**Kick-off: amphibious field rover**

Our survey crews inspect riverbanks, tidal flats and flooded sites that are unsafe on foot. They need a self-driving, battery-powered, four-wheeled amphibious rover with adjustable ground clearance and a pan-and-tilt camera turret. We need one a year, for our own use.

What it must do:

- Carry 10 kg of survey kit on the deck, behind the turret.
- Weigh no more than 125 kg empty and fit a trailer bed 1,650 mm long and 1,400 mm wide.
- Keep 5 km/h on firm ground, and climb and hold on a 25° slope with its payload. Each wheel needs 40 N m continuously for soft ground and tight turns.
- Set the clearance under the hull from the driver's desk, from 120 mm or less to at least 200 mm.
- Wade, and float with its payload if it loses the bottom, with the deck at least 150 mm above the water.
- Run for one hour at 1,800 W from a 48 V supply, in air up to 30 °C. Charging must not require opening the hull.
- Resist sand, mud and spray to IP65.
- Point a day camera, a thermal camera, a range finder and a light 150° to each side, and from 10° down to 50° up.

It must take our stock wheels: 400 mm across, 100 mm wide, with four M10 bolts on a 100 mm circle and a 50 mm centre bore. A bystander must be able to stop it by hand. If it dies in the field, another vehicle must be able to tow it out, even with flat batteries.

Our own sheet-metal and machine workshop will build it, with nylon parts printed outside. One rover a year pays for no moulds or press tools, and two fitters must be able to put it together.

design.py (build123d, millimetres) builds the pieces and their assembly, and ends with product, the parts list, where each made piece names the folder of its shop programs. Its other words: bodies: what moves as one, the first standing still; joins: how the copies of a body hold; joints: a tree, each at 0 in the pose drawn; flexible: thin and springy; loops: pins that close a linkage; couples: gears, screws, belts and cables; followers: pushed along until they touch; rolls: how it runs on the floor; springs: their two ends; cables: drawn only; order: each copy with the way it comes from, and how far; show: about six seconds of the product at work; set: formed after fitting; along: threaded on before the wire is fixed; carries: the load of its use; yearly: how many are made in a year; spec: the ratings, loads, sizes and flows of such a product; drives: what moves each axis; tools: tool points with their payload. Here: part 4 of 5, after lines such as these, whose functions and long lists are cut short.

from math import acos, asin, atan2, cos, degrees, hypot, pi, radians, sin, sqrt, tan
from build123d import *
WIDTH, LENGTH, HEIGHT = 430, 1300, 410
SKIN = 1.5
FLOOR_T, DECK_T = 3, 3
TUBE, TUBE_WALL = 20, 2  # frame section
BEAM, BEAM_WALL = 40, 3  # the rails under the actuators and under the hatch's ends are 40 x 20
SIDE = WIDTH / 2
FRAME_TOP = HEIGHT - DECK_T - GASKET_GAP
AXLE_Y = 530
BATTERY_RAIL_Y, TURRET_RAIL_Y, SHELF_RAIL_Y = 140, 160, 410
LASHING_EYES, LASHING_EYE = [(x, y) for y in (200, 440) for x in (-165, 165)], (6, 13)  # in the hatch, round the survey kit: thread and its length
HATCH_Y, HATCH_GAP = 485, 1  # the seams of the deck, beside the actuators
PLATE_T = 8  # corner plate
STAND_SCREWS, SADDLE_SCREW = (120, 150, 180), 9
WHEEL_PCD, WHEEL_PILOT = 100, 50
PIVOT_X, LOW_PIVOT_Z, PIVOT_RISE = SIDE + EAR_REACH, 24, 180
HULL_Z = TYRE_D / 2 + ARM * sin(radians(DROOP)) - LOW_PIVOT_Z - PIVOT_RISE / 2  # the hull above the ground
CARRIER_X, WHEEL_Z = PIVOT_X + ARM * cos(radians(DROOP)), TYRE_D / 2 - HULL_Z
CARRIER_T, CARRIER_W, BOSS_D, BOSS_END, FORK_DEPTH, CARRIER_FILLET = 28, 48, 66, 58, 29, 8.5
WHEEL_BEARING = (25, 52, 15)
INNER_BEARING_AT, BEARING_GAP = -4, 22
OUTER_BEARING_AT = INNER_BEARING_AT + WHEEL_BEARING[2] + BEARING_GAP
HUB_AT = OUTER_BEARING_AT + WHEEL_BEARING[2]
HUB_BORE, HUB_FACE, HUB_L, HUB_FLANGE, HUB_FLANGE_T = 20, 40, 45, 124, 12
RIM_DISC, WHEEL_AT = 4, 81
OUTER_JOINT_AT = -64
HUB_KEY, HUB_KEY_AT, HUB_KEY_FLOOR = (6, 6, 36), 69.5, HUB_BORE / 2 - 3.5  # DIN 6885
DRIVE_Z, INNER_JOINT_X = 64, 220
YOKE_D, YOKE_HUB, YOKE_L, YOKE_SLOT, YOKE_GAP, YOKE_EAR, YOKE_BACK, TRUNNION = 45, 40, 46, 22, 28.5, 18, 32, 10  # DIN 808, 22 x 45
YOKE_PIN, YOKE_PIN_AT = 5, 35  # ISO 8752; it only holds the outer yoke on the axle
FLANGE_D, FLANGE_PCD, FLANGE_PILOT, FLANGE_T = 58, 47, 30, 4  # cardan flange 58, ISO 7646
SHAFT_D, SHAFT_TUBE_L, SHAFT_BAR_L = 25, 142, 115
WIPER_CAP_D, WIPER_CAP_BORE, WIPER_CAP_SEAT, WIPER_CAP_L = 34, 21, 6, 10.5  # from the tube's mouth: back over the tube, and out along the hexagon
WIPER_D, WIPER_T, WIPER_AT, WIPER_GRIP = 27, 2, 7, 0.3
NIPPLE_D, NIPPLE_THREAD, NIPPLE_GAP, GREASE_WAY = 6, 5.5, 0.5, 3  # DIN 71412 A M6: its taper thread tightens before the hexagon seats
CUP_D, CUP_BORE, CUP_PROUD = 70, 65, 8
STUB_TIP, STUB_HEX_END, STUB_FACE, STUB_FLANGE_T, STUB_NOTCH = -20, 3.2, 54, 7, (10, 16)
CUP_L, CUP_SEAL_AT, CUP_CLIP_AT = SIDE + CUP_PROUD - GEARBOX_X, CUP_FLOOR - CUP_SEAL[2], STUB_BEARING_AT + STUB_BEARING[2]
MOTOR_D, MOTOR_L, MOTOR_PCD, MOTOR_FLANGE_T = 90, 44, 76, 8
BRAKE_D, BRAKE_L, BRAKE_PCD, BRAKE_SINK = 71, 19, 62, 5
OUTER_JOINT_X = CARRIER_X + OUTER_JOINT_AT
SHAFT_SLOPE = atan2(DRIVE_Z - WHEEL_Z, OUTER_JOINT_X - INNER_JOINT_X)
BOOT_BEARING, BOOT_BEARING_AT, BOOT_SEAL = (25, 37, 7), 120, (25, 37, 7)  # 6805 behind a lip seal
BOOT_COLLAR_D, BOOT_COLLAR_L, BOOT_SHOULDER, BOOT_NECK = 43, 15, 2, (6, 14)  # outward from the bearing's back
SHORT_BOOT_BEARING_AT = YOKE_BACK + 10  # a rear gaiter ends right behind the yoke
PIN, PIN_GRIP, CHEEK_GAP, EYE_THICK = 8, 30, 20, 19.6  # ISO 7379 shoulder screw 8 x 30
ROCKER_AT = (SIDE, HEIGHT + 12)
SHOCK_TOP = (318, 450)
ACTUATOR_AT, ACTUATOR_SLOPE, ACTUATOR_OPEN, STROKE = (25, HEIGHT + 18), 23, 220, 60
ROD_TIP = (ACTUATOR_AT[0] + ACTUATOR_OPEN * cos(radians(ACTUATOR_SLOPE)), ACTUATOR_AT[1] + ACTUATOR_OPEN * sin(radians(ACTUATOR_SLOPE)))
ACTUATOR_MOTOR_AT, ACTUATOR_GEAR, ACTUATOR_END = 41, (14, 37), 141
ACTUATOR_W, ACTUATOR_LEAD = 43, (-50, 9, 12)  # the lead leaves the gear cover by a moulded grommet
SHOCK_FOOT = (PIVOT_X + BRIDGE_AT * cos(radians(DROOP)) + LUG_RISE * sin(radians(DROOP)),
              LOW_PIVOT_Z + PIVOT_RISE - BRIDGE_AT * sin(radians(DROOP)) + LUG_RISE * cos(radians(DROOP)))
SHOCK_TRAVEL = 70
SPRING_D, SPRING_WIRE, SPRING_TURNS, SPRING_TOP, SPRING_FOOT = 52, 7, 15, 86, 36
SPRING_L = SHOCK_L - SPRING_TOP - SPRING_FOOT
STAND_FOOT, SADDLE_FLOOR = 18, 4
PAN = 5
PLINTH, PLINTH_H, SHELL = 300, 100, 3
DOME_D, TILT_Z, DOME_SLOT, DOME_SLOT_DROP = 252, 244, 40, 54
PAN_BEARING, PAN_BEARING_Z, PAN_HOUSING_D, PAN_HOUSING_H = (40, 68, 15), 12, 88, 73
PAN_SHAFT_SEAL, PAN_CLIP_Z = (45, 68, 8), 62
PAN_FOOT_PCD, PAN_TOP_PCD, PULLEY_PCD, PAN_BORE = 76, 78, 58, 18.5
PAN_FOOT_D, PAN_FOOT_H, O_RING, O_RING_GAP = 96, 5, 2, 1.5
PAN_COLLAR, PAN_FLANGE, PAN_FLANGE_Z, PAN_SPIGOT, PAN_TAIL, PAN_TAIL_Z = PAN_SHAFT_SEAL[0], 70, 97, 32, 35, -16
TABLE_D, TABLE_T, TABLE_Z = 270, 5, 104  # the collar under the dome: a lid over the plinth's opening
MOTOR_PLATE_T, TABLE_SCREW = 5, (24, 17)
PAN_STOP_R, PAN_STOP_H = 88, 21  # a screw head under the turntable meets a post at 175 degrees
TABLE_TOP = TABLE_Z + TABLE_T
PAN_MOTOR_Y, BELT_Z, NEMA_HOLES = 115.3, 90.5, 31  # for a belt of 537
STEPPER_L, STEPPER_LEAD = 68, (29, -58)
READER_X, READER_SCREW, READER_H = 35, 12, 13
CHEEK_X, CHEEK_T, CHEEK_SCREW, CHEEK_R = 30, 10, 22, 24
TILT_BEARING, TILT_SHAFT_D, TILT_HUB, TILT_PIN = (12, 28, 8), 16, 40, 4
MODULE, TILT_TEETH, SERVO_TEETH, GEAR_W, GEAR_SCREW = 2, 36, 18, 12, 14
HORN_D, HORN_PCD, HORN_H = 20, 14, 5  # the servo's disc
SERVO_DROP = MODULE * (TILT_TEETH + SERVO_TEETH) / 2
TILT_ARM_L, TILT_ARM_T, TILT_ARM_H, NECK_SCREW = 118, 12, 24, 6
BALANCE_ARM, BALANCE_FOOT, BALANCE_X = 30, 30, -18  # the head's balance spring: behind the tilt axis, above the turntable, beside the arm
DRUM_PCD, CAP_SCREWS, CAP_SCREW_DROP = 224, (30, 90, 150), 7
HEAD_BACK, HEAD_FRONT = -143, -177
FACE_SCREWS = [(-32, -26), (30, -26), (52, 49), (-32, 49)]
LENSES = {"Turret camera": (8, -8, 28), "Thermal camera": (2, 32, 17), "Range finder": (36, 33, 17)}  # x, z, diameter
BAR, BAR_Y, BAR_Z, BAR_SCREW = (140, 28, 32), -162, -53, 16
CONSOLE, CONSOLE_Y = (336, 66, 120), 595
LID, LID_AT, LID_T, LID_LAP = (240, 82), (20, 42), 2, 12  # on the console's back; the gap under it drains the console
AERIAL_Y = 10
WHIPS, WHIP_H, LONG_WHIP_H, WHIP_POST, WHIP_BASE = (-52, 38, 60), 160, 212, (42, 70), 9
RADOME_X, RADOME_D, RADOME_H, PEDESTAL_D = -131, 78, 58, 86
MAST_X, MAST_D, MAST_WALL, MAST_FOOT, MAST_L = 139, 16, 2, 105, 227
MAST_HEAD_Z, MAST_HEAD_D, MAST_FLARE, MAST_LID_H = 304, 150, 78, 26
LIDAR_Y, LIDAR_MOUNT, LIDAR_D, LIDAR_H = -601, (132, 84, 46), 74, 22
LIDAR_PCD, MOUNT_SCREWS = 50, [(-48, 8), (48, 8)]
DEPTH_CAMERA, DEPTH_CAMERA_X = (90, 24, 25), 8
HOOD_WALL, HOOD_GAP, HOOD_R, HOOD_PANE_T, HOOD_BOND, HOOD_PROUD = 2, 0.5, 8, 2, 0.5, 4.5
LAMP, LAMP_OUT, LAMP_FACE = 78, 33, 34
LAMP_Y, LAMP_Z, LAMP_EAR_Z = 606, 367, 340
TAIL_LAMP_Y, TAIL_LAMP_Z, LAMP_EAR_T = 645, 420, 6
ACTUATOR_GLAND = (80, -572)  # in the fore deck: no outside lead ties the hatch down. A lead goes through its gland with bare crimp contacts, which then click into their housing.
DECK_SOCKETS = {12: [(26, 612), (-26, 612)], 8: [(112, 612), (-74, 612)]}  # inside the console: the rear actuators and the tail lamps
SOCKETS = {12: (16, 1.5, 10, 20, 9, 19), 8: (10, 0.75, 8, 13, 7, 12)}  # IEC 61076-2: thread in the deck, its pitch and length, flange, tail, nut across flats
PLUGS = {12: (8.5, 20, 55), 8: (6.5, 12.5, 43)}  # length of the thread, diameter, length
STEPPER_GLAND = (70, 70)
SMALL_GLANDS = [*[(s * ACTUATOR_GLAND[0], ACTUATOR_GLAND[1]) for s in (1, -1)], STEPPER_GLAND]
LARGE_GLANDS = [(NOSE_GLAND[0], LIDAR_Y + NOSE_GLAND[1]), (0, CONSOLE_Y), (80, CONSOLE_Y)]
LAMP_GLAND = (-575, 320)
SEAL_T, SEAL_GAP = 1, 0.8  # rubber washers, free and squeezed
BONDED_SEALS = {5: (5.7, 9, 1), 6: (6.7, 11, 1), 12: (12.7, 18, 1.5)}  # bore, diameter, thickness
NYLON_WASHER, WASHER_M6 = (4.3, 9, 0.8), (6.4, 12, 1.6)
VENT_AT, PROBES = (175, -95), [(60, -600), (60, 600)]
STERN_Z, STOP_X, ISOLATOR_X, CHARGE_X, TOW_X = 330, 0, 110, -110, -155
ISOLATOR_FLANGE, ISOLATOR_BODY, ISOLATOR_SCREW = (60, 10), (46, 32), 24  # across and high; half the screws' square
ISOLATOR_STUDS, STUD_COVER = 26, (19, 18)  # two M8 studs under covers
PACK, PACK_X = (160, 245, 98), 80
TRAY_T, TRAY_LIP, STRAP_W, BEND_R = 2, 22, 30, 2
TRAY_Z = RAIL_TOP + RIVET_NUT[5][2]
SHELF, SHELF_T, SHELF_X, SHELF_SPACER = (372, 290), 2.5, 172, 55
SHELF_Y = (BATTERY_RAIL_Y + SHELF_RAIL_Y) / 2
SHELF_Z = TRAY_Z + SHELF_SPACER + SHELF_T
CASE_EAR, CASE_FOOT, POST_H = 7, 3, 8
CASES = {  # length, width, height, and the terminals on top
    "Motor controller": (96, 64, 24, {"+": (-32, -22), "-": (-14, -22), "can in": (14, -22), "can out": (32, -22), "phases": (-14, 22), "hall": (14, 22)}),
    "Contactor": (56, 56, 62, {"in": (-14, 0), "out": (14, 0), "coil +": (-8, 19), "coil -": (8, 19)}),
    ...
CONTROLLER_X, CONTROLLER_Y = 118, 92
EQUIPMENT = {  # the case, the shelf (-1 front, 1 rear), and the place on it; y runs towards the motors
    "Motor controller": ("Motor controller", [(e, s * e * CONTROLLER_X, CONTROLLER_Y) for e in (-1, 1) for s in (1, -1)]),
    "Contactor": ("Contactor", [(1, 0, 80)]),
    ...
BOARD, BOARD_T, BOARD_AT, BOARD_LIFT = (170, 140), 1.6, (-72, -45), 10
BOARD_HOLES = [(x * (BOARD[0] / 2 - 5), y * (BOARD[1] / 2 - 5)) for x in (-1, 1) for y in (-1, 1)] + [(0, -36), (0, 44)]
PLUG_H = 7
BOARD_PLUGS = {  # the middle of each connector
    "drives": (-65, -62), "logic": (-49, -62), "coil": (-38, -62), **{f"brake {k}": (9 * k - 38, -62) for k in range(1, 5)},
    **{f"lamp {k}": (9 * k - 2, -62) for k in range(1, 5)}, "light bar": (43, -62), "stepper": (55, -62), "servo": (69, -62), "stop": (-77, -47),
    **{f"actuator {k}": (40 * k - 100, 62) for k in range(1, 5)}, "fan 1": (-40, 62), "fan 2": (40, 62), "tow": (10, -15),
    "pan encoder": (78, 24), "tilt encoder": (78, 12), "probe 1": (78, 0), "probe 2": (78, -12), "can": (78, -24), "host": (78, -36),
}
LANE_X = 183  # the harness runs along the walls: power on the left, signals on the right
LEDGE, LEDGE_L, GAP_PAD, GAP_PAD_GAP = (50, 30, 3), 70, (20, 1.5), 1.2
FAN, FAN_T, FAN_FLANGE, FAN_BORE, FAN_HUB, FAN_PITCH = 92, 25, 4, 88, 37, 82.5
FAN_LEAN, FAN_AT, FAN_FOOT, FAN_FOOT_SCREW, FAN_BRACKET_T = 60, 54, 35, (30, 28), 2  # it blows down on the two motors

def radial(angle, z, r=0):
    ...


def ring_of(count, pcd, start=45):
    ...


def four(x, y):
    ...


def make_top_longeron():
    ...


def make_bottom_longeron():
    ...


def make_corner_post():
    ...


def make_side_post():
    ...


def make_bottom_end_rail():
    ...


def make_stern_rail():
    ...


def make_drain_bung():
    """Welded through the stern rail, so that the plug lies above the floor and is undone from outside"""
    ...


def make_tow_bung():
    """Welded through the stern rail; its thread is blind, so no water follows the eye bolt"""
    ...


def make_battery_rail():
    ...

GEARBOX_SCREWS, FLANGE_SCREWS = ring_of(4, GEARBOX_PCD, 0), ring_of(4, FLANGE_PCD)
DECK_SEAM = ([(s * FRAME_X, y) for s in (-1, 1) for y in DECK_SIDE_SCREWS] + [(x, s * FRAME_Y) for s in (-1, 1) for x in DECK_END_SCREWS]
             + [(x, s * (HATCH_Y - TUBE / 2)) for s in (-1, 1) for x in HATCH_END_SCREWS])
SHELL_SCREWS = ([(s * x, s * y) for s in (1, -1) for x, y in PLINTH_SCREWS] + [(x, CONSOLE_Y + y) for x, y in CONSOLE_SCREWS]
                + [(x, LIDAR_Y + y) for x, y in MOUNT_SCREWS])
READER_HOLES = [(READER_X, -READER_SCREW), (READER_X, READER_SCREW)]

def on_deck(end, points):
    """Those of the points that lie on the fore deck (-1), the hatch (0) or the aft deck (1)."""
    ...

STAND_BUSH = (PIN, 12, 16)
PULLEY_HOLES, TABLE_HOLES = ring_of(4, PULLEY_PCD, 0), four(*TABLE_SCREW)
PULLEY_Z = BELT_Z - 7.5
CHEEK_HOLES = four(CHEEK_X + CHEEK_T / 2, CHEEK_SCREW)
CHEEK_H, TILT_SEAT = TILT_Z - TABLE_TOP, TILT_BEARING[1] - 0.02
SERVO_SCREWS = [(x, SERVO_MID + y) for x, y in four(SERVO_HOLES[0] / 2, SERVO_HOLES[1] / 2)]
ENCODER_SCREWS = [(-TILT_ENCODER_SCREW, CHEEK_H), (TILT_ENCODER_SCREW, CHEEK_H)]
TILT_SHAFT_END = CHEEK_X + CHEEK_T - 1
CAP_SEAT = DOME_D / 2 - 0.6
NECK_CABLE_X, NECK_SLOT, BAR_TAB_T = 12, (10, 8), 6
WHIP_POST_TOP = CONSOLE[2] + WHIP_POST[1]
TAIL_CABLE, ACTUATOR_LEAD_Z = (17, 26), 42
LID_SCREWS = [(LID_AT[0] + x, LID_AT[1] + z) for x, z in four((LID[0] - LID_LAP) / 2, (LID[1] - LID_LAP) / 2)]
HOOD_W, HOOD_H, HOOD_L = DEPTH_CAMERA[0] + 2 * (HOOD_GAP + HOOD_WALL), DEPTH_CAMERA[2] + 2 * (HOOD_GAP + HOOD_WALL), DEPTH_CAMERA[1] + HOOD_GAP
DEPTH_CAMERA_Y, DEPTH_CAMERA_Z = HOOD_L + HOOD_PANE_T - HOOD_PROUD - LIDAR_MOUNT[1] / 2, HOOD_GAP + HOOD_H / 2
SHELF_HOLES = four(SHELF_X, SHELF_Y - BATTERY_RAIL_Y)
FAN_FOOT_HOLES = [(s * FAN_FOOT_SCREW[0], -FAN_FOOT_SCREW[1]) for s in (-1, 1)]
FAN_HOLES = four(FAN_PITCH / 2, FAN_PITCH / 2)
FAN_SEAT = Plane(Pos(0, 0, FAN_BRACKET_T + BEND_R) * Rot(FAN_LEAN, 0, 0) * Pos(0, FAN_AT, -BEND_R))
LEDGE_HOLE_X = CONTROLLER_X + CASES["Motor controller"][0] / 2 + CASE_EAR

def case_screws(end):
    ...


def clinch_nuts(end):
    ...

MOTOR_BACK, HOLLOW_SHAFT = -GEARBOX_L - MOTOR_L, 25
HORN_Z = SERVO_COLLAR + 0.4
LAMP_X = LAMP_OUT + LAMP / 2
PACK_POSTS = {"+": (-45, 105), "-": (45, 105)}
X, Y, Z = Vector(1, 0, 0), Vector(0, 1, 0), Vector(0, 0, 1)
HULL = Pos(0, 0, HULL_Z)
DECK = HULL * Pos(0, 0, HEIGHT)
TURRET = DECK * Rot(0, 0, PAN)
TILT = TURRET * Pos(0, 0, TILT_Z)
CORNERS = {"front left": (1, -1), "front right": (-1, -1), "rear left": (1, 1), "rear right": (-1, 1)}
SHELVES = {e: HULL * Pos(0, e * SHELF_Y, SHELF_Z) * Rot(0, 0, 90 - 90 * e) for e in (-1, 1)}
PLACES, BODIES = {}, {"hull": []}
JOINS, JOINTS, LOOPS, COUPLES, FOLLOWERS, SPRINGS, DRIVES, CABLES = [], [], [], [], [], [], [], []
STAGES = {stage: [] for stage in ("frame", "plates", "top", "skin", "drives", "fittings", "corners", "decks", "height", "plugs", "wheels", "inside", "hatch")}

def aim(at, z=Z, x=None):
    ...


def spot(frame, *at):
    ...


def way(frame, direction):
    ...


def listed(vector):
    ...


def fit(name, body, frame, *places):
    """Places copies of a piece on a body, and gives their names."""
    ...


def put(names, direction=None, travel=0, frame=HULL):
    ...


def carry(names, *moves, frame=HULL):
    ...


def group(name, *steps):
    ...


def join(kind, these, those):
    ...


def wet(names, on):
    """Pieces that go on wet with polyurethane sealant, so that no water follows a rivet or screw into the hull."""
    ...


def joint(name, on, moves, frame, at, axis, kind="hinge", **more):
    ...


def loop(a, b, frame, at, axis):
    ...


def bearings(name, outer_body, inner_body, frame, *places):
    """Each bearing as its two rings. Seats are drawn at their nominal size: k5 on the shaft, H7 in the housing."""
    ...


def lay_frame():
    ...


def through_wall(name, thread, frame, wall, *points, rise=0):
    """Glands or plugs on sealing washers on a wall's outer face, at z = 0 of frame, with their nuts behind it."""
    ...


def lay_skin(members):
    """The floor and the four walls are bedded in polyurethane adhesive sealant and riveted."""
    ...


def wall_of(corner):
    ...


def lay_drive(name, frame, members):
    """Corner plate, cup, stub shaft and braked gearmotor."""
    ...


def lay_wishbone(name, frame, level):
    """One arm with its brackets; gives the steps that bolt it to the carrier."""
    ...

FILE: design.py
def lay_axle(name, frame, gearbox, cup):
    """Cardan shaft, carrier, hub and wheel."""
    s, e = CORNERS[name]
    carrier, wheel, output = f"{name} carrier", f"{name} wheel", f"{name} output"
    upright = frame * Pos(CARRIER_X, 0, WHEEL_Z)
    axle = upright * aim((0, 0, 0), X, Z)
    inner, outer = Vector(INNER_JOINT_X, 0, DRIVE_Z), Vector(OUTER_JOINT_X, 0, WHEEL_Z)
    along, across = (outer - inner).normalized(), Vector(sin(SHAFT_SLOPE), 0, cos(SHAFT_SLOPE))

    tube, bar = aim(inner, along, across), aim(outer, -along, across)
    near = fit("Flange yoke", output, frame, aim(inner, -X, Z)) + fit("Cross", f"{name} inner cross", frame, tube) + fit("Tube yoke", f"{name} shaft tube", frame, tube)
    far = (fit("Sliding yoke", f"{name} shaft bar", frame, bar) + fit("Cross", f"{name} outer cross", frame, aim(outer, along, across))
           + fit("End yoke", wheel, frame, aim(outer, X, Z)))
    bolting = lay_wishbone(name, frame, "lower")
    halves, steps = [put(near)], []
    for x, y in FLANGE_SCREWS:  # the shaft is turned to bring each screw to the top; as it is drawn, the lower two go in round the yoke
        screw, side = fit("Flange screw", output, gearbox, Pos(x, y, STUB_FACE + FLANGE_T)), Y * (y / abs(y))
        steps += [put(screw, Z, 60, gearbox) if x > 0 else carry(screw, Z * 11, side * 5.5, side * 5 + X * 10.5, Z * 50, frame=gearbox)]
    gaiter, bearing_at = ("Gaiter", BOOT_BEARING_AT) if e < 0 else ("Short gaiter", SHORT_BOOT_BEARING_AT)
    cuff, folds = fit(f"{gaiter} cuff", "hull", frame, Pos(inner)), fit(gaiter, f"{name} gaiter", frame, Pos(inner))
    band = fit("Gaiter clamp", "hull", gearbox, Pos(0, 0, CUP_L - CUP_PROUD + 1))
    neck, to_mouth = frame * tube * Pos(0, 0, bearing_at), SHAFT_TUBE_L - bearing_at
    (rings,), holder = bearings("Gaiter bearing", f"{name} gaiter", f"{name} shaft tube", neck), fit("Gaiter collar", f"{name} gaiter", neck)
    lip, collar_clip = (fit(part, f"{name} gaiter", neck, Pos(0, 0, z)) for part, z in (("Gaiter seal", BOOT_COLLAR_L - BOOT_SEAL[2]), ("Neck clamp", BOOT_NECK[0] + 1)))
    join("clamp", band + collar_clip + holder, cuff + folds + folds)
    join("press", cuff + rings + lip, cup + holder + near[2:] + holder)
    joint(f"{name} gaiter", "hull", f"{name} gaiter", frame, inner, -Y)
    LOOPS.append({"between": [f"{name} gaiter", f"{name} shaft tube"], "type": "ball", "at": listed(spot(neck, 0, 0, BOOT_BEARING[2] / 2))})
    halves += [group(f"{name} collar", put(holder), put(rings, Z, 20, neck)), put([f"@{name} collar"], Z, to_mouth + 8, neck), put(lip, Z, to_mouth - 2, neck)]
    steps += [{"put": cuff + folds, "in_place": "opened"}, {"put": band + collar_clip, "in_place": "opened"}]
    mouth = frame * tube * Pos(0, 0, SHAFT_TUBE_L)
    cap, wiper = fit("Wiper cap", f"{name} shaft tube", mouth), fit("Wiper", f"{name} shaft tube", mouth, Pos(0, 0, WIPER_AT))
    nipple = fit("Grease nipple", f"{name} shaft tube", mouth, Location(radial(0, WIPER_AT / 2, WIPER_CAP_D / 2 + NIPPLE_GAP)))
    join("glue", cap, near[2:])  # retaining compound
    halves += [group(f"{name} wiper", put(cap), {"put": wiper, "in_place": "opened"}, put(nipple, X, 20, mouth)), put([f"@{name} wiper"], Z, 20, mouth)]
    STAGES["corners"] += [group(f"{name} shaft", *halves, put(far, along, 120, frame)), put([f"@{name} shaft"], X, 90, frame), *steps]
    bolting += lay_wishbone(name, frame, "upper")

    body = fit("Carrier", carrier, upright)
    first, second = bearings("Wheel bearing", carrier, wheel, axle, Pos(0, 0, INNER_BEARING_AT), Pos(0, 0, OUTER_BEARING_AT))
    gap = Pos(0, 0, INNER_BEARING_AT + WHEEL_BEARING[2])
    seals = fit("Axle seal", carrier, axle, Pos(0, 0, -CARRIER_T / 2)) + fit("Hub seal", carrier, axle, aim((0, 0, BOSS_END), -Z))
    clip, spindle = fit("Circlip", carrier, axle, Pos(0, 0, HUB_AT)), fit("Axle", wheel, axle)
    key, pin = fit("Hub key", wheel, axle, Pos(HUB_KEY_FLOOR, 0, HUB_KEY_AT)), fit("Yoke pin", wheel, axle, aim((0, YOKE_HUB / 2, OUTER_JOINT_AT + YOKE_PIN_AT), Y, Z))
    join("press", [*seals, first[0], second[0]], body)
    join("press", [first[1], second[1], *pin], spindle)
    join("snap", clip, body)  # set in its groove with pliers
    end = HUB_AT + HUB_L
    STAGES["corners"] += [
        group(carrier, put(body), put(first, Z, 80, axle), put(fit("Carrier spacer", carrier, axle, gap) + fit("Axle spacer", wheel, axle, gap), Z, 60, axle),
              put(second, Z, 40, axle), put(clip, Z, 20, axle), put(seals[:1], -Z, 20, axle), put(seals[1:], Z, 20, axle), put(spindle, -Z, 140, axle),
              carry(key, X * 4, Z * 70, frame=axle), put(fit("Hub", wheel, axle, Pos(0, 0, HUB_AT)), Z, 80, axle),
              put(fit("Axle washer", wheel, axle, Pos(0, 0, end)), Z, 30, axle), put(fit("Axle nut", wheel, axle, Pos(0, 0, end + 3)), Z, 30, axle)),
        put([f"@{carrier}"], X, 80, frame), *bolting, put(pin, Y, 50, axle)]

    tyre = fit("Tyre", wheel, aim(spot(axle, 0, 0, WHEEL_AT), -X, Z))  # the chevrons point forward on both sides
    STAGES["wheels"] += [put(fit("Rim", wheel, axle, Pos(0, 0, WHEEL_AT)) + tyre, Z, 120, axle),
                         put(fit("Wheel bolt", wheel, axle, *[Pos(x, y, HUB_AT + HUB_FACE + RIM_DISC) for x, y in ring_of(4, WHEEL_PCD)]), Z, 60, axle)]

    top = LOW_PIVOT_Z + PIVOT_RISE
    # The coilover's spring carries the arm. Its stroke gives 32 degrees; with the actuator drawn in, the arm goes on to 61.
    joint(f"{name} upper arm", "hull", f"{name} upper arm", frame, (PIVOT_X, 0, top), -Y, range=[0, 61], holds_by="load")
    joint(f"{name} lower arm", "hull", f"{name} lower arm", frame, (PIVOT_X, 0, LOW_PIVOT_Z), -Y)
    joint(f"{name} carrier", f"{name} upper arm", carrier, upright, (0, 0, PIVOT_RISE / 2), Y)
    loop(f"{name} lower arm", carrier, upright, (0, 0, -PIVOT_RISE / 2), Y)
    joint(wheel, carrier, wheel, axle, (0, 0, INNER_BEARING_AT + WHEEL_BEARING[2] / 2), Z * s)
    joint(f"{name} inner cross", output, f"{name} inner cross", frame, inner, Y)
    joint(f"{name} shaft swing", f"{name} inner cross", f"{name} shaft tube", frame, inner, across)
    joint(f"{name} shaft plunge", f"{name} shaft tube", f"{name} shaft bar", frame, inner + along * 100, along, "slide")
    joint(f"{name} outer cross", f"{name} shaft bar", f"{name} outer cross", frame, outer, across)
    for trunnion in (-12, 12):
        loop(f"{name} outer cross", wheel, frame, outer + Y * trunnion, Y)


def lay_height(name, frame):
    """Stand, rocker, actuator and coilover."""
    rocker, actuator, rod, damper, foot = (f"{name} {part}" for part in ("rocker", "actuator", "actuator rod", "damper", "damper rod"))
    amidships = Y * -CORNERS[name][0] * CORNERS[name][1]
    pivot, top, tip, tail, low = (Vector(x, 0, z) for x, z in (ROCKER_AT, SHOCK_TOP, ROD_TIP, ACTUATOR_AT, SHOCK_FOOT))

    def pin(body, at):
        screw = put(fit("Shoulder screw", body, frame, aim(at + amidships * PIN_GRIP / 2, amidships)), amidships, 50, frame)
        nut = fit("Locknut M6", body, frame, aim(at - amidships * PIN_GRIP / 2, -amidships))
        return [carry(nut, X * -tail.X, Z * 150, frame=frame), screw] if at == tail else [screw, put(nut, -amidships, 20, frame)]  # at the saddle, a spanner holds the nut in place

    stand, bush = fit("Rocker stand", "hull", frame, Pos(pivot)), fit("Stand bush", "hull", frame, aim(pivot - Y * STAND_BUSH[2] / 2, Y))
    join("press", bush, stand)
    wet(stand, ["Fore deck-1" if CORNERS[name][1] < 0 else "Aft deck-1"])
    screws = wet(fit("Stand screw", "hull", frame, *[Pos(x, 0, HEIGHT + STAND_FOOT) for x in STAND_SCREWS]), stand)
    plates = fit("Rocker plate", rocker, frame, *[aim(pivot + Y * y, -Y, X) for y in (PIN_GRIP / 2, -CHEEK_GAP / 2)])
    ram = frame * Pos(tail) * Rot(0, 90 - ACTUATOR_SLOPE, 0)
    unit = (fit("Actuator housing", actuator, ram) + fit("Actuator motor", actuator, ram, Pos(-ACTUATOR_MOTOR_AT, 0, ACTUATOR_GEAR[1]))
            + fit("Actuator cap", actuator, ram, Pos(-ACTUATOR_MOTOR_AT, 0, ACTUATOR_END)) + fit("Actuator rod", rod, ram, Pos(0, 0, ACTUATOR_OPEN)))
    down = (low - top).normalized()
    shock = frame * aim(top, down, Y.cross(down))
    coilover = fit("Damper", damper, shock) + fit("Damper rod", foot, shock) + fit("Spring", damper, shock, Pos(0, 0, SPRING_TOP))
    STAGES["height"] += [group(f"{name} stand", put(stand), put(bush, Y, 30, frame)), put([f"@{name} stand"], Z, 30), put(screws, Z, 40),
                         put(unit, Z, 60), *pin("hull", tail), put(coilover, -Z, 40, shock), *pin(foot, low),
                         put(plates[:1], Y, 30, frame), put(plates[1:], -Y, 30, frame), *pin(rocker, pivot), *pin(rocker, tip), *pin(rocker, top)]
    joint(rocker, "hull", rocker, frame, pivot, -Y)
    joint(f"{name} actuator swing", "hull", actuator, frame, tail, Y)
    joint(f"{name} height", actuator, rod, ram, (0, 0, ACTUATOR_END - 20), Z, "slide", range=[-STROKE, 0])
    loop(rod, rocker, frame, tip, Y)
    joint(f"{name} damper swing", rocker, damper, frame, top, Y)
    joint(f"{name} spring", damper, foot, shock, (0, 0, 190), -Z, "slide", range=[0, SHOCK_TRAVEL])
    loop(foot, f"{name} upper arm", frame, low, Y)
    FOLLOWERS.append({"joint": f"{name} spring", "between": [coilover[1], coilover[0]], "toward": -1})
    SPRINGS.append({"copy": coilover[2], "from": [damper, listed(spot(shock, 0, 0, SPRING_TOP))], "to": [foot, listed(spot(shock, 0, 0, SPRING_TOP + SPRING_L))]})
    DRIVES.append({"joint": f"{name} height", "by": [unit[0], unit[3]], "rated": 1500, "peak": 2500, "speed": 6, "brake": True})  # no brake, but a self-locking screw
    return ram


def lay_lamp(name):
    s, e = CORNERS[name]
    x, y, z = (SIDE, -LAMP_Y, LAMP_Z) if e < 0 else (SIDE + LAMP_EAR_T, TAIL_LAMP_Y, TAIL_LAMP_Z)
    back, steps = SIDE - SKIN - PLATE_T, STAGES["fittings" if e < 0 else "height"]
    if e > 0:
        ear = wet(fit("Lamp ear", "hull", HULL, Pos(s * (SIDE + LAMP_EAR_T / 2) - LAMP_EAR_T / 2, 0, 0)), wall_of(name))
        STAGES["fittings"] += [put(ear, X * s, 20), put(wet(fit("Ear screw", "hull", HULL, *[aim((s * x, LAMP_Y, h), X * s) for h in (LAMP_EAR_Z, LAMP_Z)]), ear), X * s, 40),
                               put(fit("Locknut M6", "hull", HULL, *[aim((s * back, LAMP_Y, h), X * -s) for h in (LAMP_EAR_Z, LAMP_Z)]), X * -s, 20)]
    lamp = HULL * aim((s * x, y, z), Z * (-s * e), X * s)
    body = wet(fit("Lamp", "hull", lamp), wall_of(name)) if e < 0 else fit("Lamp", "hull", lamp)
    steps += [put(body + fit("Lamp lens", "hull", lamp, Pos(LAMP_X, 5 - LAMP_FACE, 0)), X * s, 40),
              carry(fit("Lamp screw", "hull", HULL, aim((s * (back if e < 0 else SIDE), y, z), X * -s)), X * -s * 40, Z * 120)]
    return lamp


def lay_ledges(e):
    """Gives the steps that fit a shelf's two heat ledges."""
    y, z, steps = e * (SHELF_Y + CONTROLLER_Y), SHELF_Z - SHELF_T - GAP_PAD_GAP, []
    for k, s in enumerate((1, -1)):
        ledge, pad = fit("Heat ledge", "hull", HULL, aim((s * (SIDE - SKIN), y, z), Y * -s, X * -s)), fit("Gap pad", "hull", HULL, Pos(s * LEDGE_HOLE_X, y, z))
        join("glue", pad + ledge, ledge + [f"Side panel-{k + 1}"])  # heat-conducting epoxy on the wall's bare metal
        steps += [carry(part, X * -s * 40, Z * 380) for part in (ledge, pad)]
    return steps


def lay_fan(e):
    """Gives the steps that build a fan and screw it to the end of its shelf."""
    name, foot = "front fan" if e < 0 else "rear fan", SHELVES[e] * Pos(0, SHELF[1] / 2, 0)
    seat = foot * Location(FAN_SEAT)
    joint(name, "hull", name, seat, (0, 0, FAN_T / 2), Z)
    return [group(name, put(fit("Fan bracket", "hull", foot)), put(fit("Fan frame", "hull", seat) + fit("Fan rotor", name, seat), Y, 110, seat),
                  put(fit("Fan screw", "hull", seat, *[aim((x, y, -FAN_BRACKET_T), -Z) for x, y in FAN_HOLES]), -Z, 20, seat),
                  *[carry(fit("Locknut M4", "hull", seat, Pos(x, y, FAN_FLANGE)), Z * 7, X * x, frame=seat) for x, y in FAN_HOLES]),
            carry([f"@{name}"], Z * 100, Y * -e * 60, Z * 260), put(fit("Case screw", "hull", foot, *[Pos(x, y, FAN_BRACKET_T) for x, y in FAN_FOOT_HOLES]), Z, 420)]


def lay_inside():
    """All of it goes in through the hatch, with the rover on its wheels; the packs go in last, and come straight out again."""
    steps, hatch = STAGES["inside"], (HATCH_Y - BEAM / 2 + TURRET_RAIL_Y + TUBE / 2) / 2
    straps, foam = (fit(name, "hull", HULL, *[Pos(x, 0, TRAY_Z + TRAY_T + z) for x in (PACK_X, -PACK_X)]) for name, z in (("Battery strap", 0), ("Battery pad", PACK[2])))
    join("glue", foam, straps)  # self-adhesive
    steps += [put(fit("Battery tray", "hull", HULL, Pos(0, 0, TRAY_Z)), Z, 420)]
    for e, name in ((-1, "Logic shelf"), (1, "Power shelf")):
        frame = SHELVES[e]
        units = [copy for unit, (_, places) in EQUIPMENT.items() for end, x, y in places if end == e for copy in fit(unit, "hull", frame, Pos(x, y))]
        plate, nuts = fit(name, "hull", frame), fit("Clinch nut", "hull", frame, *[aim((x, y, -SHELF_T), -Z) for x, y in clinch_nuts(e)])
        join("press", nuts, plate)
        built = [put(plate), put(nuts, -Z, 10), put(units, Z, 30), put(fit("Case screw", "hull", frame, *[Pos(x, y, CASE_FOOT) for x, y in case_screws(e)]), Z, 80)]
        if e < 0:
            board = frame * Pos(*BOARD_AT, BOARD_LIFT)
            built += [put(fit("Standoff", "hull", board, *[Pos(x, y, -BOARD_LIFT) for x, y in BOARD_HOLES]), Z, 20), put(fit("Control board", "hull", board), Z, 30),
                      put(fit("Board screw", "hull", board, *[Pos(x, y, BOARD_T) for x, y in BOARD_HOLES]), Z, 30)]
        steps += lay_ledges(e)
        steps += [put(fit("Shelf spacer", "hull", frame, *[Pos(x, y, -SHELF_T - SHELF_SPACER) for x, y in SHELF_HOLES]), Z, 420), group(name, *built),
                  carry([f"@{name}"], Z * 60, Y * (e * (hatch - SHELF_Y)), Z * 320), put(fit("Shelf screw", "hull", frame, *[Pos(x, y) for x, y in SHELF_HOLES]), Z, 420)]
        steps += lay_fan(e)
    steps += [*[put(fit("Battery pack", "hull", HULL, Pos(x, 0, TRAY_Z + TRAY_T)), Z, 420) for x in (PACK_X, -PACK_X)],
              *[step for strap, pad in zip(straps, foam) for step in (group(f"padded {strap}", put([strap]), put([pad], -Z, 110)), put([f"@padded {strap}"], Z, 420))],
              put(fit("Strap screw", "hull", HULL, *[Pos(x, y, TRAY_Z + 2 * TRAY_T) for x, y in four(PACK_X, BATTERY_RAIL_Y)]), Z, 420)]

def lay_turret():
    """Gives the steps that build the turret and set it on the deck."""
    shaft, arm = fit("Tilt shaft", "head", TILT, aim((0, 0, 0), X, Z)), fit("Tilt arm", "head", TILT, aim((TILT_ARM_T / 2, 0, 0), -X, -Y))
    pin, magnet = fit("Tilt pin", "head", TILT, Pos(0, 0, -TILT_HUB / 2)), fit("Tilt magnet", "head", TILT, aim((-TILT_SHAFT_END, 0, 0), -X))
    gear = fit("Tilt gear", "head", TILT, aim((TILT_ARM_T / 2, 0, 0), X, -Z))
    join("press", pin, arm)
    join("glue", magnet, shaft)
    yoke = [put(shaft), put(arm, X, 60, TILT), put(pin, Z, 50), put(gear, X, 50, TILT),
            put(fit("Gear screw", "head", TILT, *[aim((TILT_ARM_T / 2 + GEAR_W, y, 0), X) for y in (-GEAR_SCREW, GEAR_SCREW)]), X, 40, TILT), put(magnet, -X, 15, TILT),
            put(fit("Spring anchor", "head", TILT, aim((-TILT_ARM_T / 2, BALANCE_ARM, 0), -X)), -X, 15, TILT)]
    for s in (1, -1):
        side = TURRET * aim((s * CHEEK_X, 0, TABLE_TOP), X * s, Y * s)
        cheek, (rings,) = fit("Cheek", "turret", side), bearings("Tilt bearing", "turret", "head", side, Pos(0, CHEEK_H))
        join("press", rings, cheek + shaft)
        steps = [put(cheek), put(rings, -Z, 20, side)]
        if s > 0:
            servo = TILT * aim((CHEEK_X, 0, -SERVO_DROP), -X, -Y)
            unit, face = fit("Servo", "turret", servo) + fit("Servo output", "servo output", servo), HORN_Z + GEAR_W
            pinion = fit("Servo gear", "servo output", servo, aim((0, 0, face), -Z, X))
            steps += [put(unit, Z, 40, servo), put(fit("Small screw", "turret", side, *[aim((x, y, -2.5), -Z) for x, y in SERVO_SCREWS]), Z, 30, servo),
                      put(fit("Servo horn", "servo output", servo, Pos(0, 0, HORN_Z)), Z, 20, servo),
                      put(fit("Horn screw", "servo output", servo, Pos(0, 0, HORN_Z + HORN_H)), Z, 20, servo), put(pinion, Z, 20, servo),
                      put(fit("Small screw", "servo output", servo, *[Pos(x, y, face) for x, y in ring_of(4, HORN_PCD)]), Z, 20, servo)]
            joint("tilt servo", "turret", "servo output", servo, (0, 0, 6), Z)
            COUPLES.append({"follows": "tilt servo", "drive": "tilt", "ratio": -TILT_TEETH / SERVO_TEETH, "between": pinion + gear})
            DRIVES.append({"joint": "tilt", "by": unit, "rated": 2, "peak": 5.5, "speed": 45})
        else:
            steps += [put(fit("Tilt encoder", "turret", side, Pos(0, CHEEK_H, CHEEK_T)), Z, 20, side),
                      put(fit("Small screw", "turret", side, *[Pos(x, y, CHEEK_T + 4) for x, y in ENCODER_SCREWS]), Z, 20, side),
                      put(fit("Spring anchor", "turret", side, aim((0, BALANCE_FOOT, 0), -Z)), -Z, 15, side)]
        yoke += [group(f"cheek {s}", *steps), put([f"@cheek {s}"], Z, 50, side)]
    foot, tail = Vector(BALANCE_X, 0, BALANCE_FOOT - CHEEK_H), Vector(BALANCE_X, BALANCE_ARM, 0)
    balance = fit("Balance spring", "turret", TILT, aim(foot, tail - foot, X.cross(tail - foot)))  # its 22 N carry 0.62 of the head's 0.66 N m
    SPRINGS.append({"copy": balance[0], "from": ["turret", listed(spot(TILT, foot))], "to": ["head", listed(spot(TILT, tail))]})
    spindle, pulley = fit("Pan shaft", "turret", TURRET), fit("Pan pulley", "turret", TURRET)
    yoke += [put(fit("Turntable", "turret", TURRET, Pos(0, 0, TABLE_Z)), -Z, 20),
             put(fit("Yoke foot screw", "turret", TURRET, *[aim((x, y, TABLE_Z), -Z) for x, y in CHEEK_HOLES]), -Z, 30),
             put(fit("Stop screw", "turret", TURRET, aim((0, PAN_STOP_R, TABLE_Z), -Z)), -Z, 20), {"put": balance, "in_place": "opened"}]
    column = [put(spindle), put(fit("Seal M20", "turret", TURRET, Pos(0, 0, TABLE_TOP)), Z, 10),
              put(fit("Gland M20", "turret", TURRET, Pos(0, 0, TABLE_TOP + SEAL_GAP)), Z, 20), put(pulley, -Z, 120),
              put(fit("Pulley screw", "turret", TURRET, *[aim((x, y, PULLEY_Z), -Z) for x, y in PULLEY_HOLES]), -Z, 40)]

    housing = fit("Pan housing", "hull", DECK)
    low, high = bearings("Pan bearing", "hull", "turret", DECK, Pos(0, 0, PAN_BEARING_Z), Pos(0, 0, PAN_CLIP_Z - PAN_BEARING[2]))
    clip, seal = fit("Pan circlip", "hull", DECK, Pos(0, 0, PAN_CLIP_Z)), fit("Pan shaft seal", "hull", DECK, aim((0, 0, PAN_HOUSING_H), -Z))
    join("snap", clip, housing)  # set in its groove with pliers
    join("press", [low[0], high[0], *seal], housing)
    join("press", [low[1], high[1]], spindle)
    gap, top, motor = Pos(0, 0, PAN_BEARING_Z + PAN_BEARING[2]), PAN_HOUSING_H + MOTOR_PLATE_T, DECK * Pos(0, PAN_MOTOR_Y, PAN_HOUSING_H)
    stepper = fit("Stepper", "hull", motor) + fit("Stepper rotor", "pan rotor", motor)
    wheel = motor * Pos(0, 0, BELT_Z - PAN_HOUSING_H)
    pinion, belt = fit("Pan pinion", "pan rotor", wheel), fit("Pan belt", "hull", DECK, Pos(0, 0, BELT_Z))
    base = [put(housing), put(low, Z, 70), put(fit("Pan outer spacer", "hull", DECK, gap) + fit("Pan inner spacer", "turret", DECK, gap), Z, 50), put(high, Z, 30),
            put(clip, Z, 20), put(seal, Z, 20), put(fit("Motor plate", "hull", DECK, Pos(0, 0, PAN_HOUSING_H)), Z, 20),
            put(fit("Plate screw", "hull", DECK, *[Pos(x, y, top) for x, y in ring_of(4, PAN_TOP_PCD)]), Z, 20), put(stepper, -Z, 40),
            put(fit("Stepper screw", "hull", motor, *[Pos(x, y, MOTOR_PLATE_T) for x, y in four(NEMA_HOLES / 2, NEMA_HOLES / 2)]), Z, 20), put(pinion, Z, 30),
            put(fit("Pinion screw", "pan rotor", wheel, aim((6, 0, -10), X)), X, 10),
            put(fit("Stop post", "hull", DECK, Pos(0, -PAN_STOP_R, top)), Z, 10), put(fit("Post screw", "hull", DECK, Pos(0, -PAN_STOP_R, top + PAN_STOP_H)), Z, 40),
            group("column", *column), put(["@column"], Z, 120), put(fit("Pan nut", "turret", DECK, Pos(0, 0, PAN_BEARING_Z - 9)), -Z, 40),
            {"put": belt, "in_place": "wound"},  # the endless belt is laid on from above, with the stepper slid in
            group("yoke", *yoke), put(["@yoke"], Z, 50),
            *[carry(fit("Table screw", "turret", TURRET, *[Pos(x, y, TABLE_TOP) for x, y in TABLE_HOLES if y * s > 0]), Z * 15, Y * s * 130, frame=TURRET) for s in (-1, 1)],
            put(fit("Pan seal", "hull", DECK, Pos(0, 0, O_RING_GAP / 2)), -Z, 25)]
    ring = fit("Pan encoder ring", "turret", DECK, Pos(0, 0, PAN_TAIL_Z + 1))
    join("glue", ring, spindle)  # retaining compound

    head, face = fit("Sensor head", "head", TILT), fit("Sensor face", "head", TILT)
    cameras = [fit(name, "head", TILT, aim((x, HEAD_FRONT, z), -Y, X))[0] for name, (x, z, _) in LENSES.items()]
    join("glue", cameras, face)
    join("glue", face, head)  # bedded in silicone, which a blade parts; it also fills the neck's slot and the light bar's hole round their leads
    bar = fit("Light bar", "head", TILT, Pos(0, BAR_Y, BAR_Z)) + fit("Light bar lens", "head", TILT, Pos(0, BAR_Y - BAR[1] + 5, BAR_Z))
    join("glue", bar[1:], bar[:1])
    joint("pan", "hull", "turret", DECK, (0, 0, PAN_BEARING_Z + 8), Z, range=[-170 - PAN, 170 - PAN])
    joint("pan motor", "hull", "pan rotor", motor, (0, 0, -5), Z)
    joint("tilt", "turret", "head", TILT, (0, 0, 0), -X, range=[-15, 60])
    COUPLES.append({"follows": "pan motor", "drive": "pan", "between": pinion + pulley, "belt": belt[0]})
    DRIVES.append({"joint": "pan", "by": stepper, "rated": 3, "peak": 6, "speed": 60})
    return [group("pan", *base), put(["@pan"], Z, 40), put(fit("Yoke foot screw", "hull", DECK, *[aim((x, y, -DECK_T), -Z) for x, y in ring_of(4, PAN_FOOT_PCD)]), -Z, 30),
            put(ring + fit("Pan encoder reader", "hull", DECK, Pos(READER_X, 0, -DECK_T - READER_H)), -Z, 30),
            put(fit("Reader screw", "hull", DECK, *[aim((x, y, -DECK_T - READER_H), -Z) for x, y in READER_HOLES]), -Z, 30),
            *[put(fit("Plinth half", "hull", DECK, Rot(0, 0, 90 - 90 * s)), X * s, 160) for s in (1, -1)], put(fit("Drum", "turret", TILT), Z, 200),
            put(fit("Drum screw", "turret", TURRET, *[Pos(x, y, TABLE_TOP + 4) for x, y in ring_of(4, DRUM_PCD)]), Z, 170),
            group("head", put(head), put(bar, -Y, 30, TILT),
                  put(fit("Bar screw", "head", TILT, *[aim((x, BAR_Y + BAR_TAB_T, BAR_Z), Y) for x in (-BAR_SCREW, BAR_SCREW)]), Y, 20, TILT)),
            put(["@head"], -Y, 50, TILT), put(wet(fit("Neck screw", "head", TILT, *[aim((0, HEAD_BACK - SHELL, z), -Y) for z in (-NECK_SCREW, NECK_SCREW)]), head), -Y, 80, TILT),
            group("face", put(face), put(cameras, Y, 30, TILT)), put(["@face"], -Y, 40, TILT),
            put(fit("Cover screw", "head", TILT, *[aim((x, HEAD_FRONT - SHELL, z), -Y) for x, z in FACE_SCREWS]), -Y, 20, TILT), put(fit("Dome cap", "turret", TILT), Z, 80),
            *[put(fit("Cover screw", "turret", TILT, Location(seat)), seat.z_dir, 20, TILT) for seat in (radial(a, -CAP_SCREW_DROP, CAP_SEAT) for a in CAP_SCREWS)]]


AFT = DECK * Pos(0, CONSOLE_Y, 0)
NOSE = DECK * Pos(0, LIDAR_Y, 0)
MAST_TOP = AFT * Pos(MAST_X, AERIAL_Y, MAST_HEAD_Z)
WHIP_FEET = [(0, AERIAL_Y, WHIP_POST_TOP), *[(x, AERIAL_Y, CONSOLE[2]) for x in WHIPS]]


def lay_plate(name, end, stage, *steps):
    """One of the deck's three plates: what stands on it is fitted on the bench, then it is screwed down on sealing washers."""
    shells, seam = on_deck(end, SHELL_SCREWS), on_deck(end, DECK_SEAM)
    bench = [put(fit(name, "hull", DECK, Pos(0, 0, -DECK_T))), *steps, put(fit("Shell washer", "hull", DECK, *[aim((x, y, -DECK_T), -Z) for x, y in shells]), -Z, 30),
             put(fit("Shell screw", "hull", DECK, *[aim((x, y, -DECK_T - NYLON_WASHER[2]), -Z) for x, y in shells]), -Z, 30)]
    STAGES[stage] += [group(name, *bench), put([f"@{name}"], Z, 60)]
    for part, z in (("Bonded seal M6", 0), ("Deck screw", BONDED_SEALS[6][2])):
        STAGES[stage] += [carry(fit(part, "hull", DECK, *[Pos(x, y, z) for x, y in seam]), Z * 25, Y * 100 if end > 0 else Z * 100)]


def glands(end, thread, points):
    return through_wall(f"Gland M{thread}", f"M{thread}", DECK, DECK_T, *on_deck(end, points))


def deck_sockets(size):
    """Sealed by themselves: the hull is tight whether or not their plugs are in."""
    def at(name, z):
        return fit(f"{name} M{size}", "hull", DECK, *[Pos(x, y, z) for x, y in DECK_SOCKETS[size]])

    seat = -DECK_T - SEAL_GAP
    STAGES["plugs"] += [carry(at("Cable plug", seat + SOCKETS[size][2]), Z * 12, Y * 80)]
    return [put(at("Socket seal", -DECK_T - SEAL_T), -Z, 10), put(at("Deck socket", seat), -Z, 20), put(at("Socket nut", 0), Z, 20)]


def lay_deck():
    STAGES["decks"] += [put(fit("Deck gasket", "hull", HULL, Pos(0, 0, FRAME_TOP)), Z, 40)]
    eyes = wet(fit("Lashing eye", "hull", DECK, *[Pos(x, y, 0) for x, y in LASHING_EYES]), ["Deck hatch-1"])
    under = [put(fit(name, "hull", DECK, *[aim((x, y, z), -Z) for x, y in LASHING_EYES]), -Z, 20)
             for name, z in (("Washer M6", -DECK_T), ("Locknut M6", -DECK_T - WASHER_M6[2]))]
    lay_plate("Deck hatch", 0, "hatch", *glands(0, 12, SMALL_GLANDS), *lay_turret(), *through_wall("Vent", "M12", DECK, DECK_T, VENT_AT), put(eyes, Z, 20), *under)

    console, mast = fit("Console", "hull", AFT), fit("Mast", "hull", AFT, Pos(MAST_X, AERIAL_Y, MAST_FOOT))
    long_whip = fit("Long whip", "hull", AFT, Pos(*WHIP_FEET[0])) + fit("Whip base", "hull", AFT, Pos(*WHIP_FEET[0]))
    whips = fit("Whip", "hull", AFT, *[Pos(*at) for at in WHIP_FEET[1:]])
    washers, nuts = (fit(name, "hull", AFT, *[aim((x, y, z - drop), -Z) for x, y, z in WHIP_FEET]) for name, drop in (("Washer M6", SHELL), ("Whip nut", SHELL + WASHER_M6[2])))
    puck, radome = fit("Telemetry antenna", "hull", AFT, Pos(RADOME_X, 0, CONSOLE[2] + 6)), fit("Radome", "hull", AFT, Pos(RADOME_X, 0, CONSOLE[2]))
    trumpet, patch = fit("Mast head", "hull", MAST_TOP), fit("Satellite antenna", "hull", MAST_TOP, Pos(0, 0, MAST_FLARE + 4))
    lid = fit("Mast lid", "hull", MAST_TOP, Pos(0, 0, MAST_FLARE))
    join("glue", mast + puck + radome, console)
    join("glue", mast + patch + lid, trumpet)
    lay_plate("Aft deck", 1, "decks", *deck_sockets(12), *deck_sockets(8), *glands(1, 20, LARGE_GLANDS),
              group("console", put(console), put(long_whip, Z, 20), put(whips, Z, 20), put(washers, -Z, 200), put(nuts, -Z, 200), put(puck, Z, 20), put(radome, Z, 40),
                    put(mast, Z, 60), put(trumpet, Z, 40), put(patch, Z, 20), put(lid, Z, 30)), put(["@console"], Z, 50))
    back = AFT * Pos(0, CONSOLE[1] / 2, 0)
    STAGES["plugs"] += [put(fit("Console lid", "hull", back), Z, 130), put(fit("Cover screw", "hull", back, *[aim((x, LID_T, z), Y) for x, z in LID_SCREWS]), Y, 40)]

    camera = NOSE * Pos(DEPTH_CAMERA_X, DEPTH_CAMERA_Y, DEPTH_CAMERA_Z)
    mount, gasket = fit("Lidar mount", "hull", NOSE), fit("Mount gasket", "hull", NOSE)
    hood, pane = fit("Camera hood", "hull", camera), fit("Hood pane", "hull", camera, Pos(0, -HOOD_L, 0))
    bond = fit("Hood bond", "hull", camera, Pos(0, HOOD_BOND - HOOD_L, 0))
    join("glue", bond * 2 + hood, pane + hood + mount)
    lay_plate("Fore deck", -1, "decks", *glands(-1, 12, SMALL_GLANDS), *glands(-1, 20, LARGE_GLANDS),
              group("lidar", put(mount), put(fit("Depth camera", "hull", camera), -Y, 40),
                    put(fit("Camera screw", "hull", camera, *[aim((x, SHELL, 0), Y) for x in (-22.5, 22.5)]), Y, 15),
                    put(hood, -Y, 40), {"put": bond, "in_place": "poured"}, put(pane, -Y, 20),
                    put(fit("Lidar seal", "hull", NOSE, Pos(0, 0, LIDAR_MOUNT[2] - O_RING_GAP / 2)), Z, 20),
                    put(fit("Lidar", "hull", NOSE, Pos(0, 0, LIDAR_MOUNT[2])), Z, 20),
                    put(fit("Camera screw", "hull", NOSE, *[aim((x, 0, LIDAR_MOUNT[2] - SHELL), -Z) for x in (-LIDAR_PCD / 2, LIDAR_PCD / 2)]), -Z, 60)),
              put(gasket, Z, 50), put(["@lidar"], Z, 50))
    saddles = wet(fit("Actuator saddle", "hull", DECK, Pos(0, -AXLE_Y), Pos(0, AXLE_Y)), ["Fore deck-1", "Aft deck-1"])
    STAGES["decks"] += [put(saddles, Z, 40), put(wet(fit("Saddle screw", "hull", DECK, *[Pos(x, y, SADDLE_FLOOR) for x, y in four(SADDLE_SCREW, AXLE_Y)]), saddles * 2), Z, 60)]


MEMBERS, GEARBOXES, RAMS, LAMPS = lay_frame(), {}, {}, {}
lay_skin(MEMBERS)
lay_inside()
lay_deck()
for corner, (side, end) in CORNERS.items():
    corner_frame = HULL * Pos(0, end * AXLE_Y, 0) * Rot(0, 0, 90 - 90 * side)
    GEARBOXES[corner], drive_cup = lay_drive(corner, corner_frame, MEMBERS[corner])
    lay_axle(corner, corner_frame, GEARBOXES[corner], drive_cup)
    RAMS[corner], LAMPS[corner] = lay_height(corner, corner_frame), lay_lamp(corner)


# ---------------------------------------------------------------- cables
# Each is drawn on its own way; in the rover they are bundled and tied to the strips, with a loop in the turret's that lets the hatch be stood on edge
RED, BLUE, GREY, ORANGE, SHEATH = "red plastic", "blue plastic", "grey plastic", "orange plastic", "black rubber"
BOARD_TOP = SHELVES[-1] * Pos(*BOARD_AT, BOARD_LIFT + BOARD_T)


def cable(d, finish, *points):
    """Straight runs between the points, with bends of 3.3 diameters. A point is on the hull, or a pair of body and point."""
    bodies, at = zip(*[point if isinstance(point, tuple) else ("hull", point) for point in points])
    runs = [(b - a).normalized() for a, b in zip(at, at[1:])]
    through = [(bodies[0], at[0], runs[0])]
    for body, corner, before, after in zip(bodies[1:], at[1:], runs, runs[1:]):
        setback = 3.3 * d * tan(radians(before.get_angle(after)) / 2)
        through += [(body, corner - before * setback, before), (body, corner + after * setback, after)] if setback > 0.1 else [(body, corner, after)]
    through += [(bodies[-1], at[-1], runs[-1])]
    CABLES.append({"d": d, "finish": finish, "through": [[body, listed(point), listed(run)] for body, point, run in through]})


def over(a, b, z, wall=0):
    """From a to the height z, across or along a wall, and on to b."""
    corners = [(a.X, a.Y), *([(wall * LANE_X, a.Y), (wall * LANE_X, b.Y)] if wall else []), (b.X, b.Y)]
    return [a, *[Vector(x, y, HULL_Z + z) for x, y in corners], b]


def post(unit, terminal, copy=0):
    _, _, height, posts = CASES[EQUIPMENT[unit][0]]
    return spot(PLACES[unit][copy], *posts[terminal], height + POST_H)


def plug(name):
    return spot(BOARD_TOP, *BOARD_PLUGS[name], PLUG_H)


def to_stern(a, x, depth, z, wall=0, rise=0):
    """To a terminal behind one of the devices on the rear panel."""
    end = spot(HULL, x, LENGTH / 2 - depth, STERN_Z + rise)
    return [*over(a, end - Y * (50 + rise), z, wall), end]


def up_through(a, gland, z, wall=0, aside=(0, 0)):
    """To the height z, straight under a gland on the deck."""
    return over(a, spot(DECK, gland[0] + aside[0], gland[1] + aside[1], 0), z, wall)[:-1]


def by_socket(d, size, copy, a, z, *beyond):
    """From a to the tail of a socket in the aft deck, and on from its plug."""
    reach, _, length = PLUGS[size]
    cable(d, SHEATH, *over(a, spot(PLACES[f"Deck socket M{size}"][copy], 0, 0, -SOCKETS[size][4]), z, 1))
    cable(d, SHEATH, spot(PLACES[f"Cable plug M{size}"][copy], 0, 0, length - reach), *beyond)


def wire_supply():
    plus, minus = ([post(unit, k) for k in range(6)] for unit in ("Fuse block", "Bus bar"))
    for pack, stud, z in zip(PLACES["Battery pack"], (3, 2), (0, 10)):
        cable(6.5, RED, *over(spot(pack, *PACK_POSTS["+"], PACK[2] + POST_H), post("Main fuse", "in"), 155 + z))
        cable(6.5, SHEATH, *over(spot(pack, *PACK_POSTS["-"], PACK[2] + POST_H), minus[stud], 165 + z))
    studs = ISOLATOR_BODY[1] + STUD_COVER[1]
    cable(8, RED, *to_stern(post("Main fuse", "out"), ISOLATOR_X + ISOLATOR_STUDS / 2, studs, 215, 1))
    cable(8, RED, *to_stern(post("Contactor", "in"), ISOLATOR_X - ISOLATOR_STUDS / 2, studs, 230))
    cable(8, RED, *over(post("Contactor", "out"), plus[3], 200))
    cable(3.5, RED, *over(post("Contactor", "in"), post("Charge fuse", "in"), 190))
    cable(3.5, RED, *over(post("Charge fuse", "out"), post("Charge diode", "cathode"), 135))
    cable(3.5, RED, *to_stern(post("Charge diode", "anode"), CHARGE_X + 5, 24, 205, -1))
    cable(3.5, SHEATH, *to_stern(minus[0], CHARGE_X - 5, 24, 197, -1))
    for terminal, finish in (("in", RED), ("out", RED), ("coil +", BLUE), ("coil -", BLUE)):
        cable(2.5, finish, *over(post("Contactor", terminal), post("Precharger", terminal), 178))
    cable(3.5, RED, *over(post("Contactor", "in"), post("Logic fuse", "in"), 185))
    for unit, feed, stud in (("Logic converter", post("Logic fuse", "out"), 0), ("Drive converter", plus[2], 5)):
        cable(3.5, RED, *over(feed, post(unit, "+"), 152))
        cable(3.5, SHEATH, *over(minus[stud], post(unit, "-"), 145))
    cable(4, ORANGE, *over(post("Logic converter", "out"), plug("logic"), 225, 1))
    cable(8, ORANGE, *over(post("Drive converter", "out"), plug("drives"), 235))
    cable(5, ORANGE, *over(post("Logic converter", "out 2"), post("Computer", 0), 245, 1))
    cable(2.5, BLUE, *to_stern(plug("coil") + X * 1.25, STOP_X - 5, 47, 252, -1, -4))
    cable(2.5, BLUE, *to_stern(post("Precharger", "key +"), STOP_X + 5, 47, 190, 0, -4))
    for s in (-1, 1):
        cable(3, RED, *to_stern(plug("stop") + X * 2 * s, STOP_X + 5 * s, 47, 263 + 2 * s, -1, 4))
    cable(2.5, BLUE, *over(plug("coil") - X * 1.25, post("Precharger", "key -"), 257, -1))
    for s, finish in ((-1, RED), (1, SHEATH)):
        cable(3, finish, *to_stern(plug("tow") - X * 2 * s, TOW_X + 5 * s, 24, 241 + 2 * s, -1))
    for k, fan in enumerate(PLACES["Fan frame"]):
        lead = spot(fan, 0, FAN / 2, FAN_FLANGE / 2)
        cable(3, RED, *over(plug(f"fan {k + 1}"), lead + way(fan, Y) * 15, 212 + 8 * k, k), lead)
    for k, (s, e) in enumerate(CORNERS.values()):
        stud, z, wall = (4, 1, 5, 0)[k], (255, 267, 160, 160)[k], int(e < 0)
        cable(4.5, RED, *over(plus[stud], post("Motor controller", "+", k), z, wall))
        cable(4.5, SHEATH, *over(minus[stud], post("Motor controller", "-", k), z + 6, wall))


def wire_corners():
    bus = [plug("can"), *[post("Motor controller", terminal, k) for k in (0, 1, 3, 2) for terminal in ("can in", "can out")]]
    for a, b, z, wall in zip(bus[::2], bus[1::2], (165, 165, 205, 210), (0, 0, -1, 0)):
        cable(3, GREY, *over(a, b, z, wall))
    for k, (corner, (s, e)) in enumerate(CORNERS.items()):
        for d, finish, terminal, y, z in ((8, ORANGE, "phases", 7, 165), (4, GREY, "hall", -9, 150)):
            cable(d, finish, *over(post("Motor controller", terminal, k), spot(GEARBOXES[corner], MOTOR_D / 2 + 8, y * s * e, MOTOR_BACK + MOTOR_L / 2), z))
        cable(4, BLUE, *over(plug(f"brake {k + 1}"), spot(GEARBOXES[corner], BRAKE_D / 2, 0, MOTOR_BACK - BRAKE_L / 2), 270 + 5 * k, int(e > 0)))
        grommet = spot(RAMS[corner], *ACTUATOR_LEAD)
        bight = [(f"{corner} actuator", at) for at in (grommet - way(RAMS[corner], Z) * 13, grommet)]  # it arches down between the two actuators
        if e < 0:
            gland, lane = (s * ACTUATOR_GLAND[0], ACTUATOR_GLAND[1]), -AXLE_Y - 25
            cable(5, SHEATH, *up_through(plug(f"actuator {k + 1}"), gland, 280 + 6 * k), spot(DECK, *gland, 44), spot(DECK, s * 50, lane, 42), spot(DECK, s * 3, lane, 33), *bight)
        else:
            by_socket(5, 12, k - 2, plug(f"actuator {k + 1}"), 280 + 6 * k, spot(DECK, *DECK_SOCKETS[12][k - 2], 95), spot(DECK, s * 5, AXLE_Y + 27, ACTUATOR_LEAD_Z - 10), *bight)
        back = spot(LAMPS[corner], LAMP_X, 8, 0)
        if e < 0:
            inside = spot(HULL, s * (LANE_X - 20), *LAMP_GLAND)
            cable(4, SHEATH, *over(plug(f"lamp {k + 1}"), inside, 240), Vector(back.X, inside.Y, inside.Z), Vector(back.X, inside.Y, back.Z), back)
        else:
            socket, out = DECK_SOCKETS[8][k - 2], spot(AFT, back.X, *TAIL_CABLE)
            by_socket(3.5, 8, k - 2, plug(f"lamp {k + 1}"), 296 + 5 * k, spot(DECK, *socket, TAIL_CABLE[1] + 44), spot(AFT, socket[0] + 44 * s, *TAIL_CABLE),
                      out - X * s * 30, Vector(back.X, out.Y, back.Z), back)


def wire_sensors():
    ports = [post("Computer", k) for k in range(8)]
    for port, far, z in zip(ports[1:], (plug("host"), post("Radio", "data"), post("Navigation unit", "data")), (170, 176, 182)):
        cable(3.5, GREY, *over(port, far, z))
    stereo = spot(PLACES["Stereo camera"][0], 0, 0, 0)
    cable(4, GREY, *over(ports[4], stereo + Y * 45, 300, -1), stereo)
    nose, eye = LARGE_GLANDS[0], spot(PLACES["Depth camera"][0], 0, 0, 0)
    cable(4, GREY, *up_through(ports[5], nose, 310, -1, (-2.5, 0)), spot(DECK, nose[0] - 2.5, nose[1], LIDAR_MOUNT[2]))
    cable(3, GREY, *up_through(ports[6], nose, 318, -1, (2.5, 0)), spot(DECK, nose[0] + 2.5, nose[1], 39), spot(DECK, eye.X, nose[1], 39), Vector(eye.X, nose[1], eye.Z), eye)
    for k, at in enumerate(PROBES):
        cable(3, GREY, *over(plug(f"probe {k + 1}"), spot(HULL, *at, FLOOR_T + 8), 215 + 4 * k, -k))
    cable(3, GREY, *over(plug("pan encoder"), spot(DECK, READER_X, 0, -DECK_T - READER_H), 330))

    def coax(source, gland, aside, z, *end):
        x, y = gland[0] + aside[0], gland[1] + aside[1]
        cable(2.5, SHEATH, *up_through(source, gland, z, -1, aside), spot(DECK, x, y, 48), spot(AFT, *end[:2], 68), spot(AFT, *end))

    aerials, (_, right, left) = post("Radio", "aerials"), LARGE_GLANDS
    for k, ((x, y, z), gland, aside) in enumerate(zip(WHIP_FEET, (right, right, left, left), ((3, 0), (0, 3), (-3, 0), (0, 3)))):
        coax(aerials, gland, aside, 330 + 4 * k, x, y, z - 9)
    coax(aerials, right, (0, -3), 346, RADOME_X, 0, CONSOLE[2] + 6)
    coax(post("Navigation unit", "aerial"), left, (0, -3), 350, MAST_X, AERIAL_Y, MAST_HEAD_Z + MAST_FLARE + 4)


def wire_turret():
    """Five cables rise free through the hollow pan shaft, and twist over that length."""
    def on(body, frame, *points):
        return [(body, spot(frame, *at)) for at in points]

    def shaft(source, z, x, y):
        foot = spot(TURRET, x, y, 0)
        return [*over(source, foot, z)[:-1], spot(TURRET, x, y, PAN_TAIL_Z - 10), *on("turret", TURRET, (x, y, TABLE_TOP), (x, y, TABLE_TOP + 46))]

    lead = spot(DECK, STEPPER_LEAD[0], PAN_MOTOR_Y, PAN_HOUSING_H + STEPPER_LEAD[1])
    cable(4, SHEATH, *up_through(plug("stepper"), STEPPER_GLAND, 340), spot(DECK, *STEPPER_GLAND, 45), spot(DECK, lead.X + 15, PAN_MOTOR_Y, 45), lead + X * 15, lead)
    cable(3.5, SHEATH, *shaft(plug("servo"), 190, 2.3, 2.3), *on("turret", TURRET, (10, 50, 165), (48, 50, 182), (48, 10, 182)))
    cable(3, GREY, *shaft(plug("tilt encoder"), 196, -2.3, 2.3), *on("turret", TURRET, (-10, 50, 165), (-45, 50, 185), (-45, 0, 200), (-45, 0, TILT_Z - 14)))
    gap, camera = HEAD_BACK - SHELL - 6.8, HEAD_FRONT + 22
    cable(4, GREY, *shaft(post("Computer", 7), 202, 2.3, -2.3), *on("turret", TURRET, (23, -45, 175)),
          *on("head", TILT, (23, -45, 1), (NECK_CABLE_X, -80, 1), (NECK_CABLE_X, camera, 1)))
    for finish, u in ((RED, -0.8), (SHEATH, 0.8)):
        x, z = NECK_CABLE_X + u, -7
        cable(1.5, finish, *shaft(plug("light bar") + X * u, 208, u - 2.3, -2.3), *on("turret", TURRET, (19 + u, -50, 172)),
              *on("head", TILT, (19 + u, -50, z), (x, -85, z), (x, gap - u, z), (u - 20, gap - u, z), (u - 20, BAR_Y - 8, z), (u - 20, BAR_Y - 8, BAR_Z + BAR[2] / 2)))
    for name, hub in (("Thermal camera", -6), ("Range finder", 21)):
        x, z, _ = LENSES[name]
        cable(1.5, GREY, *on("head", TILT, (hub, camera, 4), (hub, camera + 6, 4), (x, camera + 6, z), (x, camera, z)))


wire_supply()
wire_corners()
wire_sensors()
wire_turret()


def copies(name, piece):
    return [place * piece for place in PLACES[name]]


if __name__ == "__main__":
    assembly = Compound(children=[
        *copies("Bottom longeron", make_bottom_longeron()),  # Bottom longeron
        *copies("Top longeron", make_top_longeron()),  # Top longeron
        *copies("Corner post", make_corner_post()),  # Corner post
        *copies("Side post", make_side_post()),  # Side post
        *copies("Bottom end rail", make_bottom_end_rail()),  # Bottom end rail
        *copies("Stern rail", make_stern_rail()),  # Stern rail
        *copies("Drain bung", make_drain_bung()),  # Drain bung
        *copies("Tow bung", make_tow_bung()),  # Tow bung
        *copies("Battery rail", make_battery_rail()),  # Battery rail
